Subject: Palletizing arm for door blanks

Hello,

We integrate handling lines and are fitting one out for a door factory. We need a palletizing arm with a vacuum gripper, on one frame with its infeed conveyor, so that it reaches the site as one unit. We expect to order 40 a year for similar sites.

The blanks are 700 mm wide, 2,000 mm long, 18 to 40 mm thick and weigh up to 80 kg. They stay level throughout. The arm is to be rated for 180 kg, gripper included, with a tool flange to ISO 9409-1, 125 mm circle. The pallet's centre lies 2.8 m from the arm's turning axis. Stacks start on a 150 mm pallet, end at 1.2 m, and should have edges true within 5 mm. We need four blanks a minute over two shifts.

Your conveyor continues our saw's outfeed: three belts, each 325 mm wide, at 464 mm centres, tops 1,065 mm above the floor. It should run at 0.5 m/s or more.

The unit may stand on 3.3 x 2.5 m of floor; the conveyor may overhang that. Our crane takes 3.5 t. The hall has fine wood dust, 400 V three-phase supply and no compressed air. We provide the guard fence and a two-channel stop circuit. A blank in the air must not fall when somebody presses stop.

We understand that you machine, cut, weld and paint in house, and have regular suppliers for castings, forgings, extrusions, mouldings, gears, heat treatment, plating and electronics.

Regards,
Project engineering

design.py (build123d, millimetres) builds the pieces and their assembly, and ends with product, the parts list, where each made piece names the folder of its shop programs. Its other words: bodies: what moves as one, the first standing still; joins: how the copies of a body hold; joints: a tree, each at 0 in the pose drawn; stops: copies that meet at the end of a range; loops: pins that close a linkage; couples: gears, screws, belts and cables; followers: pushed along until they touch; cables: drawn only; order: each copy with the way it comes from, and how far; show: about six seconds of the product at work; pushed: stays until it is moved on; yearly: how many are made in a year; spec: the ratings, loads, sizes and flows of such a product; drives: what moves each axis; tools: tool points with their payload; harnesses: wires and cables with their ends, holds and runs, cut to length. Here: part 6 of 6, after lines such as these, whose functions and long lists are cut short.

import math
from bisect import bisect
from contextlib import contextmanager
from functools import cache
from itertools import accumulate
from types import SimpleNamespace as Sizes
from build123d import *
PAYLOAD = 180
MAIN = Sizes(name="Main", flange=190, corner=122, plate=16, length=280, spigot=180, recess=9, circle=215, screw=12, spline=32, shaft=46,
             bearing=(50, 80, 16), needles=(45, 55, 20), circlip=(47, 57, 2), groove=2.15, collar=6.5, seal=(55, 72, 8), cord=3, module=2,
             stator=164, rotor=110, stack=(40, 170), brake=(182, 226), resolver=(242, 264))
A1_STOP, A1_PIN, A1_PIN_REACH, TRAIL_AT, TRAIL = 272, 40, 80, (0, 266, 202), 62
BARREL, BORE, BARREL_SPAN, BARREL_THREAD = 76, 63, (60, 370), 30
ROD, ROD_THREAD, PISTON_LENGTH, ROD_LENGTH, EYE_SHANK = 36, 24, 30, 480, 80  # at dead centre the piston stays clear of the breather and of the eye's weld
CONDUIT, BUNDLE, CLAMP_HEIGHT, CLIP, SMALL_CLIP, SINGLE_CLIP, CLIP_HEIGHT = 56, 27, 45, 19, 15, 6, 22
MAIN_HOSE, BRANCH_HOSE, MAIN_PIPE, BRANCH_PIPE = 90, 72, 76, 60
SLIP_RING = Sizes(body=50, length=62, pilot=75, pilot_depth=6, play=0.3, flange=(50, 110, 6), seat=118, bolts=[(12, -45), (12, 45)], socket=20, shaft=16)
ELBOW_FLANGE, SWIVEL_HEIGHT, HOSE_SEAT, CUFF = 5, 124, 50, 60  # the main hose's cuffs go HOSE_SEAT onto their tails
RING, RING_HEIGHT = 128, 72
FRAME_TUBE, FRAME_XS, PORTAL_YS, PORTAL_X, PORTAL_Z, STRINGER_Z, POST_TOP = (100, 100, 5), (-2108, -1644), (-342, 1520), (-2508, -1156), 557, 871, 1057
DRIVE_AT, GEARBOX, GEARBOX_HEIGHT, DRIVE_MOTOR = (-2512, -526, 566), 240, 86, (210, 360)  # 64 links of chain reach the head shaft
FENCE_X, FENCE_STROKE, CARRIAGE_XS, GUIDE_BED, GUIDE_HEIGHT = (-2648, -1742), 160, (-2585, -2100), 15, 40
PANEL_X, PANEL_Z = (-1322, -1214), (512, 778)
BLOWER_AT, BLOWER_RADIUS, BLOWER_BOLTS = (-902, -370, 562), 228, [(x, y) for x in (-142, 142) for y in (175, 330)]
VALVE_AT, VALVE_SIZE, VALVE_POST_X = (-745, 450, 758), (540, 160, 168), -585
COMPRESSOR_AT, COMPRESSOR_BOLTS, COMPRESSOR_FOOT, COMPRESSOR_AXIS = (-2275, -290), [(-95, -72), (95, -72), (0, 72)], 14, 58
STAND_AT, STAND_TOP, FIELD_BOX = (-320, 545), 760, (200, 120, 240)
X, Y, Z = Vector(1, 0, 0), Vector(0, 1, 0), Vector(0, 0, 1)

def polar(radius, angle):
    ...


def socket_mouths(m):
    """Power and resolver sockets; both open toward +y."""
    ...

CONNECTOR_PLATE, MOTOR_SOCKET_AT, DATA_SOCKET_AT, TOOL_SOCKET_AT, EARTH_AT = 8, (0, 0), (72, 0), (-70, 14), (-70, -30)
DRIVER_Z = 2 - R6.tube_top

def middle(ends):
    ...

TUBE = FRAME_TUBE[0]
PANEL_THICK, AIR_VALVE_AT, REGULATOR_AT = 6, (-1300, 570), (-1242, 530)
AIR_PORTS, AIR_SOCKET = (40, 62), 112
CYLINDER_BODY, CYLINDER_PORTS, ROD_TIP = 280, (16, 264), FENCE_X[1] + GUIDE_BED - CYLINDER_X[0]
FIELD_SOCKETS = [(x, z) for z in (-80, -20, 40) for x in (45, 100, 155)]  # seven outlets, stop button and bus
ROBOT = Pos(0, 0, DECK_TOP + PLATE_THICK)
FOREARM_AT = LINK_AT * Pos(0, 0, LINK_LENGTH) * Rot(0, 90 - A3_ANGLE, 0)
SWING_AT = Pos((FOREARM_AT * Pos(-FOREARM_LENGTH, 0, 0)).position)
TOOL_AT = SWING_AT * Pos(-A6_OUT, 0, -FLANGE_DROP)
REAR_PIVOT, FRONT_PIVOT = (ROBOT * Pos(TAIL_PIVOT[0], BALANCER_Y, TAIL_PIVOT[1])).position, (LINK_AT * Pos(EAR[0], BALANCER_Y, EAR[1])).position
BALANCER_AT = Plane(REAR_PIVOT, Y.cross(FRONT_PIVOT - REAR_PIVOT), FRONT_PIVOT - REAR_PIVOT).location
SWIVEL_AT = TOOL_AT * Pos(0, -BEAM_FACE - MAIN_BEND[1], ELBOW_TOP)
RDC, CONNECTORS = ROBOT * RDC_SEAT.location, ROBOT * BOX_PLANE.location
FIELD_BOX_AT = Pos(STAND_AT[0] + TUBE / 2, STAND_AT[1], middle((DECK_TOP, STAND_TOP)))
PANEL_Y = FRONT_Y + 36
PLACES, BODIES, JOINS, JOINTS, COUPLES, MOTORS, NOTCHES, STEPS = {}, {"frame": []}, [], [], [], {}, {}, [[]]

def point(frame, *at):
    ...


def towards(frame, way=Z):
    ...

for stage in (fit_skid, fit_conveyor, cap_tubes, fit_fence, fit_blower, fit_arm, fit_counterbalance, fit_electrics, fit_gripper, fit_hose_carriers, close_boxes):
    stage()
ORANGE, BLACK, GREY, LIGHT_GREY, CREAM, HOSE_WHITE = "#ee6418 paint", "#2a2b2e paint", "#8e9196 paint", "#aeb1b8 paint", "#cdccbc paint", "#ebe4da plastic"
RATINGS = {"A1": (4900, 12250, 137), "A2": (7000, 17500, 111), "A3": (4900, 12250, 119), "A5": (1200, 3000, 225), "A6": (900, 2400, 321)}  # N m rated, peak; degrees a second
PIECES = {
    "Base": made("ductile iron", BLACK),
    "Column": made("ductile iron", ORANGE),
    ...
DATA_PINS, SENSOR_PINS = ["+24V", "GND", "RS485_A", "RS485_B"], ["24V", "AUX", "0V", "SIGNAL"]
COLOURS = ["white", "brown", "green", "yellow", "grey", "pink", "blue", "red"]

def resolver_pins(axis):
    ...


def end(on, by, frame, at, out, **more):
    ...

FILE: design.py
def held(piece, k, height, along=X):
    at = PLACES[piece][k - 1]
    return {"by": f"{piece}-{k}", "at": point(at, 0, 0, height), "along": list(towards(at, along))}


def led(frame, *points):
    return [point(frame, *p) for p in points]


def signal_cable(kind, start, finish, nets, amps=0.05):
    return {"kind": kind, "from": start, "to": finish, "cores": [[name, str(k + 1), str(k + 1), COLOURS[k], amps] for k, name in enumerate(nets)]}


def power_cable(kind, start, finish, name, amps):
    cores = [(f"{name}_U", "black", amps), (f"{name}_V", "brown", amps), (f"{name}_W", "grey", amps), ("PE", "green-yellow", 0)]
    return {"kind": kind, "from": start, "to": finish, "cores": [[core, str(k + 1), str(k + 1), colour, load] for k, (core, colour, load) in enumerate(cores)]}


def motor_wires(axis, section, amps, first):
    """In the order of the M23 power plug's pins: U, V, earth, the brake's pair, W."""
    cores = [(f"{axis}_U", section, "black", amps), (f"{axis}_V", section, "brown", amps), ("PE", section, "green-yellow", 0),
             (f"{axis}_BRAKE", 1, "red", 1), (f"{axis}_BRAKE_0V", 1, "blue", 1), (f"{axis}_W", section, "grey", amps)]
    return [[net, f"motor.{first + k}", f"{axis} power.{k}", f"{size} mm2 {colour} flex 600 V", load] for k, (net, size, colour, load) in enumerate(cores, 1)]


def braided(*via):
    return {"via": list(via), "cover": "braid"}


def arm_harness():
    ends = {name: end("Connector plate-1", by, CONNECTORS, (*at, CONNECTOR_PLATE - 12), -Z, drawn=f"{name.capitalize()} socket-1", fitted_in_place=True, **more)
            for name, by, at, more in (("motor", "heavy-duty 32", MOTOR_SOCKET_AT, {"amps": 40}), ("data", "M23 4", DATA_SOCKET_AT, {}), ("tool", "M12 4", TOOL_SOCKET_AT, {}))}
    ends["slip ring"] = end("Slip ring-1", "M12 4", PLACES["Slip ring"][0], (0, 0, SLIP_RING.socket), Z)
    holds = {"base": held("Bundle clamp", 2, CLAMP_HEIGHT), "top": held("Bundle clamp", 1, CLAMP_HEIGHT), "tail": held("Small cable clip", 1, CLIP_HEIGHT),
             "elbow": held("Small cable clip", 2, CLIP_HEIGHT), "forearm": held("Cable clip", 1, CLIP_HEIGHT), "wrist": held("Cable clip", 2, CLIP_HEIGHT),
             "fork": {"at": point(ROBOT, -15, 150, 660), "along": list(Z)}, **{f"c{k}": held("Conduit clamp", k, CLAMP_HEIGHT) for k in range(1, 5)}}
    # Loose cores and two thin robot cables take A1's twist; they are clamped untwisted with A1 at its zero. Their slack in the base lets the connector plate come off
    runs = [["motor", 110, "base"], ["data", 140, "base"], ["tool", 140, "base"],
            braided("base", 870, *led(ROBOT, (0, 90, 80), (0, 0, 85), (0, -25, 200), (0, -10, 330), (0, 0, 500)), "top"),
            {"via": ["top", 320, *led(ROBOT, (-8, 75, 805)), "fork"], "cover": "braid"},
            braided("top", 480, *led(ROBOT, (-20, 45, 800), (-45, 100, 750), (10, 117, 680)), "A1 power"),
            braided("top", 780, *led(ROBOT, (20, -55, 800), (35, -100, 700), (-20, -60, 600), (-120, -130, 570), (-175, -225, 560)), "A2 power"),
            {"via": ["fork", 310, *led(ROBOT, (40, 155, 715), (160, 155, 700)), "tail"], "cover": "ties"},
            ["tail", 355, *led(ROBOT, (150, 150, 765), (70, 125, 795), (35, 117, 760)), "A1 resolver"],
            ["top", 725, *led(ROBOT, (30, -40, 770), (50, -80, 700), (-20, -50, 585), (-110, -150, 560), (-175, -270, 555)), "A2 resolver"],
            {"via": ["fork", 485, *led(ROBOT, (-12, 165, 530), (-10, 260, 455), (-40, 365, 470)), "c1"], "cover": "sleeve"},
            {"via": ["c1", 830, *led(ROBOT, (-330, 395, 480), (-490, 400, 620), (-440, 395, 830)), "c2"], "cover": "conduit 42"},
            {"via": ["c2", 747, "c3"], "cover": "conduit 42"},
            {"via": ["c3", 1000, *led(FOREARM_AT, (20, 385, -20), (-90, 340, 150), (-300, 220, 160)), "c4"], "cover": "conduit 42"},
            braided("c4", 700, *led(FOREARM_AT, (-615, 125, 110), (-650, 70, 80), (-600, -10, 70), (-440, -45, 55), (-340, -50, -25)), "elbow"),
            braided("elbow", 330, *led(FOREARM_AT, (-200, -130, -135), (-150, -200, -170)), "A3 power"),
            ["elbow", 300, *led(FOREARM_AT, (-200, -150, -120), (-150, -245, -140)), "A3 resolver"],
            {"via": ["c4", 430, "forearm"], "cover": "sleeve"},
            {"via": ["forearm", 675, *led(SWING_AT, (40, 215, 30), (-200, 180, 5)), "wrist"], "cover": "sleeve"},
            braided("wrist", 430, *led(SWING_AT, (-135, -45, 25), (-125, -140, 90), (-70, -175, 150)), "A5 power"),
            ["wrist", 465, *led(SWING_AT, (-140, -50, 10), (-125, -170, 70), (-55, -219, 140)), "A5 resolver"],
            braided("wrist", 310, *led(SWING_AT, (-145, 0, 20), (-95, -5, 75), (-72, -35, 110)), "A6 power"),
            ["wrist", 325, *led(SWING_AT, (-150, 5, 30), (-105, -15, 115), (-80, -55, 155)), "A6 resolver"],
            ["wrist", 290, *led(SWING_AT, (-185, 20, 45), (-220, 10, 110), (-275, 2, 80)), "slip ring"]]
    cables = [signal_cable("4x0.25 screened twisted-pair robot cable", "data", "J6", DATA_PINS, 0.15), signal_cable("4x0.25 screened robot cable", "tool", "slip ring", SENSOR_PINS)]
    wires = []
    for k in range(1, 7):
        ends[f"J{k}"] = {"board": "Resolver board-1", "ref": f"J{k}", "fitted_in_place": True, "keyed": "each reaches only the socket behind its gland"}
        holds[f"g{k}"] = held("Cable gland", k, 12, Z)
        runs.append(["tail", 97 + 20 * k, f"g{k}", 70, f"J{k}"])
    for k, (axis, motor) in enumerate(MOTORS.items()):
        for name, by, mouth in zip(("power", "resolver"), ("M23 6", "M17 8"), socket_mouths(motor.size)):
            ends[f"{axis} {name}"] = end(motor.parts["motor"], by, motor.at, mouth, Y, keyed="coded inserts")
        section, amps = (4, 18) if motor.size is MAIN else (1, 7)
        wires += motor_wires(axis, section, amps, 6 * k)
        cables.append(signal_cable("8x0.14 screened twisted-pair robot cable", f"J{k + 1}", f"{axis} resolver", resolver_pins(axis)))
    return {"name": "Arm", "after": "Hose sleeve-1", "ends": ends, "holds": holds, "runs": runs, "wires": wires, "cables": cables}


def field_socket(k, by):
    x, z = FIELD_SOCKETS[k]
    return end("Field box-1", by, FIELD_BOX_AT, (x, FIELD_BOX[1] / 2 + 14, z), Y, keyed="coloured coding rings")


def skid_harness():
    power = "M12 power 4"
    loads = {"blower": (end("Blower-1", power, Pos(*BLOWER_AT), (0, 344, 170), Y), 2.5, 11),
             "conveyor": (end("Conveyor motor-1", power, Pos(*DRIVE_AT), (GEARBOX + 279, 0, DRIVE_MOTOR[0] / 2 + 22), X, keyed="by length"), 1, 3.4),
             "compressor": (end("Compressor-1", power, PLACES["Compressor"][0], (114, 20, COMPRESSOR_AXIS), X), 1, 1.1),
             "air valve": (end("Air valve-1", "M12 4", PLACES["Air valve"][0], (AIR_SOCKET, -34, 17), -Y), None, 0.1),
             **{f"sensor {k}": (end(f"Board sensor-{k}", "M12 4", PLACES["Board sensor"][k - 1], (0, 0, 45), Z, exit=list(-Z)), None, 0.05) for k in (1, 2)}}
    holds = {name: held(piece, k, CLIP_HEIGHT) for piece, first, names in (("Cable clip", 3, ("d1", "d2")), ("Small cable clip", 3, ("d3", "p1", "p2"))) for k, name in enumerate(names, first)}
    runs = [{"via": ["d1", 765, [-1020, 640, 290], "d2", 405, "d3", 585, [-1120, -210, 400], [-1230, -250, 485], "p1", 505, "p2"], "cover": "ties"},
            ["d2", 745, [-1060, 260, 400], [-1040, 200, 660], "blower"], ["d2", 955, [-1100, 320, 420], [-1050, 600, 880], "sensor 2"],
            ["d3", 848, [-1140, -90, 420], [-1090, -140, 800], "sensor 1"], ["p1", 390, [-1450, -420, 440], [-1420, -580, 430], "air valve"],
            ["p2", 465, [-1930, -390, 470], [-1870, -450, 560], [-1860, -510, 680], "conveyor"], ["p2", 315, [-2000, -300, 410], "compressor"]]
    ends, cables = {}, []
    for k, (name, (load, section, amps)) in enumerate(loads.items()):
        ends[name], ends[f"x{k + 1}"], stem = load, field_socket(k, load["by"]), name.upper().replace(" ", "_")
        runs.append([f"x{k + 1}", 400 + round(1.1 * FIELD_SOCKETS[k][0]) + 35 * (k // 3), *led(FIELD_BOX_AT, (FIELD_SOCKETS[k][0] - 70, 210, FIELD_SOCKETS[k][1] - 50)), "d1"])
        cables.append(power_cable(f"4x{section} cable 600 V", f"x{k + 1}", name, stem, amps) if section else
                      signal_cable("4x0.25 screened cable", f"x{k + 1}", name, [f"{stem}_{pin}" for pin in SENSOR_PINS], amps))
    return {"name": "Skid", "ends": ends, "holds": holds, "runs": runs, "cables": cables}


def single(name, start, finish, *way, cable=None, **holds):
    """One cable, or one air hose, between two units."""
    return {"name": name, "ends": {"a": start, "b": finish}, "holds": holds, "runs": [["a", *way, "b"]], "cables": [cable or {"kind": "black PU hose 6x4", "d": 6, "from": "a", "to": "b"}]}


def fitting(piece, at, out):
    return end(f"{piece}-1", "fitting", PLACES[piece][0], at, out)


def taped(on, at):
    return {"by": "tape", "on": on, "at": at, "along": list(X)}


AIR_COIL = [[middle(PANEL_X) + x, PANEL_Y - PANEL_THICK - (3.2 if k % 8 == 2 else 12), 690 + z] for k, (x, z) in enumerate(polar(72 - k, 45 * k) for k in range(13))]
HARNESSES = [
    arm_harness(), skid_harness(),
    single("Gripper", end("Slip ring rotor-1", "lead", PLACES["Slip ring rotor"][0], (0, 0, DRIVER_Z), -Z), end("Vacuum switch-1", "M12 4", PLACES["Vacuum switch"][0], (0, 0, 60), Z),
           755, *led(TOOL_AT, (0, 0, -130), (-80, 50, -215), (-185, 115, -120), (-187, 105, -35)), "clip", 175,
           cable=signal_cable("4x0.25 screened robot cable", "a", "b", SENSOR_PINS), clip=held("Single cable clip", 3, CLIP_HEIGHT)),
    single("Reversing valve", field_socket(6, "M12 4"), end("Reversing valve-1", "M12 4", Pos(*VALVE_AT), (200, VALVE_SIZE[1] + 12, 0), Y), 490, [-390, 760, 640],
           cable=signal_cable("4x0.25 screened cable", "a", "b", [f"REVERSE_{pin}" for pin in SENSOR_PINS], 0.8)),
    single("Stop button", field_socket(7, "M12 4"), end("Stop button-1", "M12 4", PLACES["Stop button"][0], (0, -52, 30), -Y), 530, [-300, 800, 400], "b1", 650, "b2", 535, [-1130, 1600, 320],
           cable=signal_cable("4x0.25 screened cable", "a", "b", ["STOP_1_OUT", "STOP_1_IN", "STOP_2_OUT", "STOP_2_IN"]),
           b1=held("Single cable clip", 1, CLIP_HEIGHT), b2=held("Single cable clip", 2, CLIP_HEIGHT)),
    single("Air supply", fitting("Compressor", (114, -20, COMPRESSOR_AXIS), X), fitting("Filter regulator", (34, -44, 22), X), 505, [-2020, -380, 450], "h", 550, [-1500, -520, 510],
           h=taped("Portal beam-1", [-1750, PORTAL_YS[0] - TUBE / 2 - 3.2, PORTAL_Z - 25])),
    single("Air to valve", fitting("Filter regulator", (-34, -44, 22), -X), fitting("Air valve", (AIR_PORTS[1], -34, 17), -Y), 360,
           [-1165, -630, 530], *AIR_COIL[:2], "h1", 425, *AIR_COIL[3:10], "h2", 420, *AIR_COIL[11:], [-1330, -690, 540], [-1345, -655, 480],
           h1=taped("Valve panel-1", AIR_COIL[2]), h2=taped("Valve panel-1", AIR_COIL[10])),
    *(single(f"Air to cylinder {k + 1}", fitting("Air valve", (AIR_PORTS[1 - k], 34, 17), Y), fitting("Air cylinder", (x, -20, 48), -Y), 550,
             [-1380 + 12 * k, -730, 770], [-1390 + 12 * k, -745, 910]) for k, x in enumerate(CYLINDER_PORTS))]


def ring(piece, k, body):
    at = PLACES[piece][k]
    return [body, point(at, 0, 0, RING_HEIGHT), list(towards(at, X))]


def cuff(k, body, way):
    at = PLACES["Hose cuff"][k]
    return [body, point(at, 0, 0, CUFF), list(towards(at, way))]


# The suction hose: suction pipe, ring on the column, behind the link arm, ring and sleeve on the rail, swivel.
# It is wire-ribbed, 76 inside, and slides in its rings; its cuffs are band-clipped on the pipe and on the swivel.
HOSES = [{"d": MAIN_HOSE, "finish": HOSE_WHITE, "through": [
    cuff(0, "frame", Z), ["frame", [-590, -330, 365], [0.9, -0.4, 0]], ["column", [-375, -385, 680], [0.38, 0, 0.92]],
    ["column", [-185, -400, 1200], [0.3, 0.1, 0.95]], ring("Hose ring", 0, "column"), ["column", [30, 200, 1220], [-0.1, 0.95, -0.3]],
    ["link arm", [-200, 520, 1240], [-0.6, 0.1, 0.75]], ["link arm", [-290, 520, 1900], [-0.05, 0, 1]], ["link arm", [-400, 520, 2520], [-0.5, -0.3, 0.8]],
    ring("Hose ring", 1, "forearm"), ["forearm", [-1060, 40, 2990], [-0.72, 0, 0.7]], ring("Hose sleeve", 0, "forearm"),
    ["forearm", [-1800, -100, 2990], [-0.8, -0.4, -0.45]], ["forearm", [-2005, -320, 2720], [0, -0.45, -0.9]], cuff(1, "swivel", -Z)]}]

# The bars lie across the lane, between the open fence and the robot, and clear of the sensors; the foam comes down on a board of 18
OVER_BOARD = {"A1": -20.7, "A2": -22.6, "A3": 37.1, "A5": -14.5, "A6": -69.3}
ON_BOARD = {"A2": -13.9, "A3": 53.4, "A5": -39.5}

product = {
    "name": "Five-axis palletizing robot arm with vacuum gripper on a conveyor skid",
    "yearly": 40,
    "pieces": {name: piece if "bought" in piece else {"folder": name.lower().replace(" ", "_"), **piece} for name, piece in PIECES.items()},
    "bodies": BODIES,
    "joins": JOINS,
    "joints": JOINTS,
    "couples": COUPLES,
    "loops": [{"between": ["balancer rod", "link arm"], "at": list(FRONT_PIVOT), "axis": list(Y)}],
    "stops": [{"joint": "fence", "at": at, "between": ["Air cylinder rod-1", "Air cylinder-1"]} for at in (0, FENCE_STROKE)]
             + [{"joint": "trailing stop", "at": at, "between": ["Stop slider-1", f"Stop pad-{k}"]} for k, at in enumerate((-TRAIL, TRAIL), 1)],
    "followers": [{"joint": "trailing stop", "between": ["Stop slider-1", "Column stop pin-1"], "pushed": True}],
    "drives": [*({"joint": axis, "by": [MOTORS[axis].parts["motor stator"], MOTORS[axis].parts["motor rotor"]], "rated": rated, "peak": peak, "speed": speed, "brake": True}
                 for axis, (rated, peak, speed) in RATINGS.items()),
               {"joint": "conveyor", "by": ["Conveyor gearbox-1", "Gearbox shaft-1"], "rated": 200, "peak": 400, "speed": 420},
               {"joint": "fence", "by": ["Air cylinder-1", "Air cylinder rod-1"], "rated": 630, "peak": 750, "speed": 300},
               {"joint": "blower", "by": ["Blower-1", "Impeller-1"], "rated": 18, "peak": 40, "speed": 17400}],
    "tools": [{"on": "Tool flange-1", "at": point(TOOL_AT), "payload_kg": PAYLOAD}],
    "harnesses": HARNESSES,
    "cables": HOSES,
    "order": STEPS[0],
    "show": [{"move": {"conveyor": 720, "fence": FENCE_STROKE}, "seconds": 1},
             {"move": {**OVER_BOARD, "fence": 0}, "seconds": 1},
             {"move": ON_BOARD, "seconds": 0.8},
             {"move": OVER_BOARD, "seconds": 0.8},
             {"move": {"A1": 95, "A2": 0, "A3": 0, "A5": 0, "A6": -95}, "seconds": 1.4},
             {"move": {"A2": 38, "A3": 25, "A5": -63}, "seconds": 1.2},
             {"move": {"A2": 0, "A3": 0, "A5": 0}, "seconds": 1},
             {"move": {"A1": 0, "A6": 0}, "seconds": 1.4}],
    "spec": {"grams": 2922000, "volts": 400,
             "flows": [{"of": "air", "bar": 0.3, "in": point(PLACES["Check valve"][0], 0, 0, -4), "out": point(SWIVEL_AT, 0, 0, 110), "bore": 5},  # suction, one of fifty mouths
                       {"of": "air", "bar": 0.3, "in": point(PLACES["Hose cuff"][0], 0, 0, HOSE_SEAT - 10), "out": point(PLACES["Exhaust silencer"][0], 0, 0, 290), "bore": 25},  # through the blower
                       {"of": "oil", "bar": 232, "in": point(PLACES["Accumulator"][0], 0, 0, 20), "out": point(BALANCER_AT, (ROD + BORE) / 4, 0, BARREL_SPAN[1] - 50), "bore": 5}]},
}
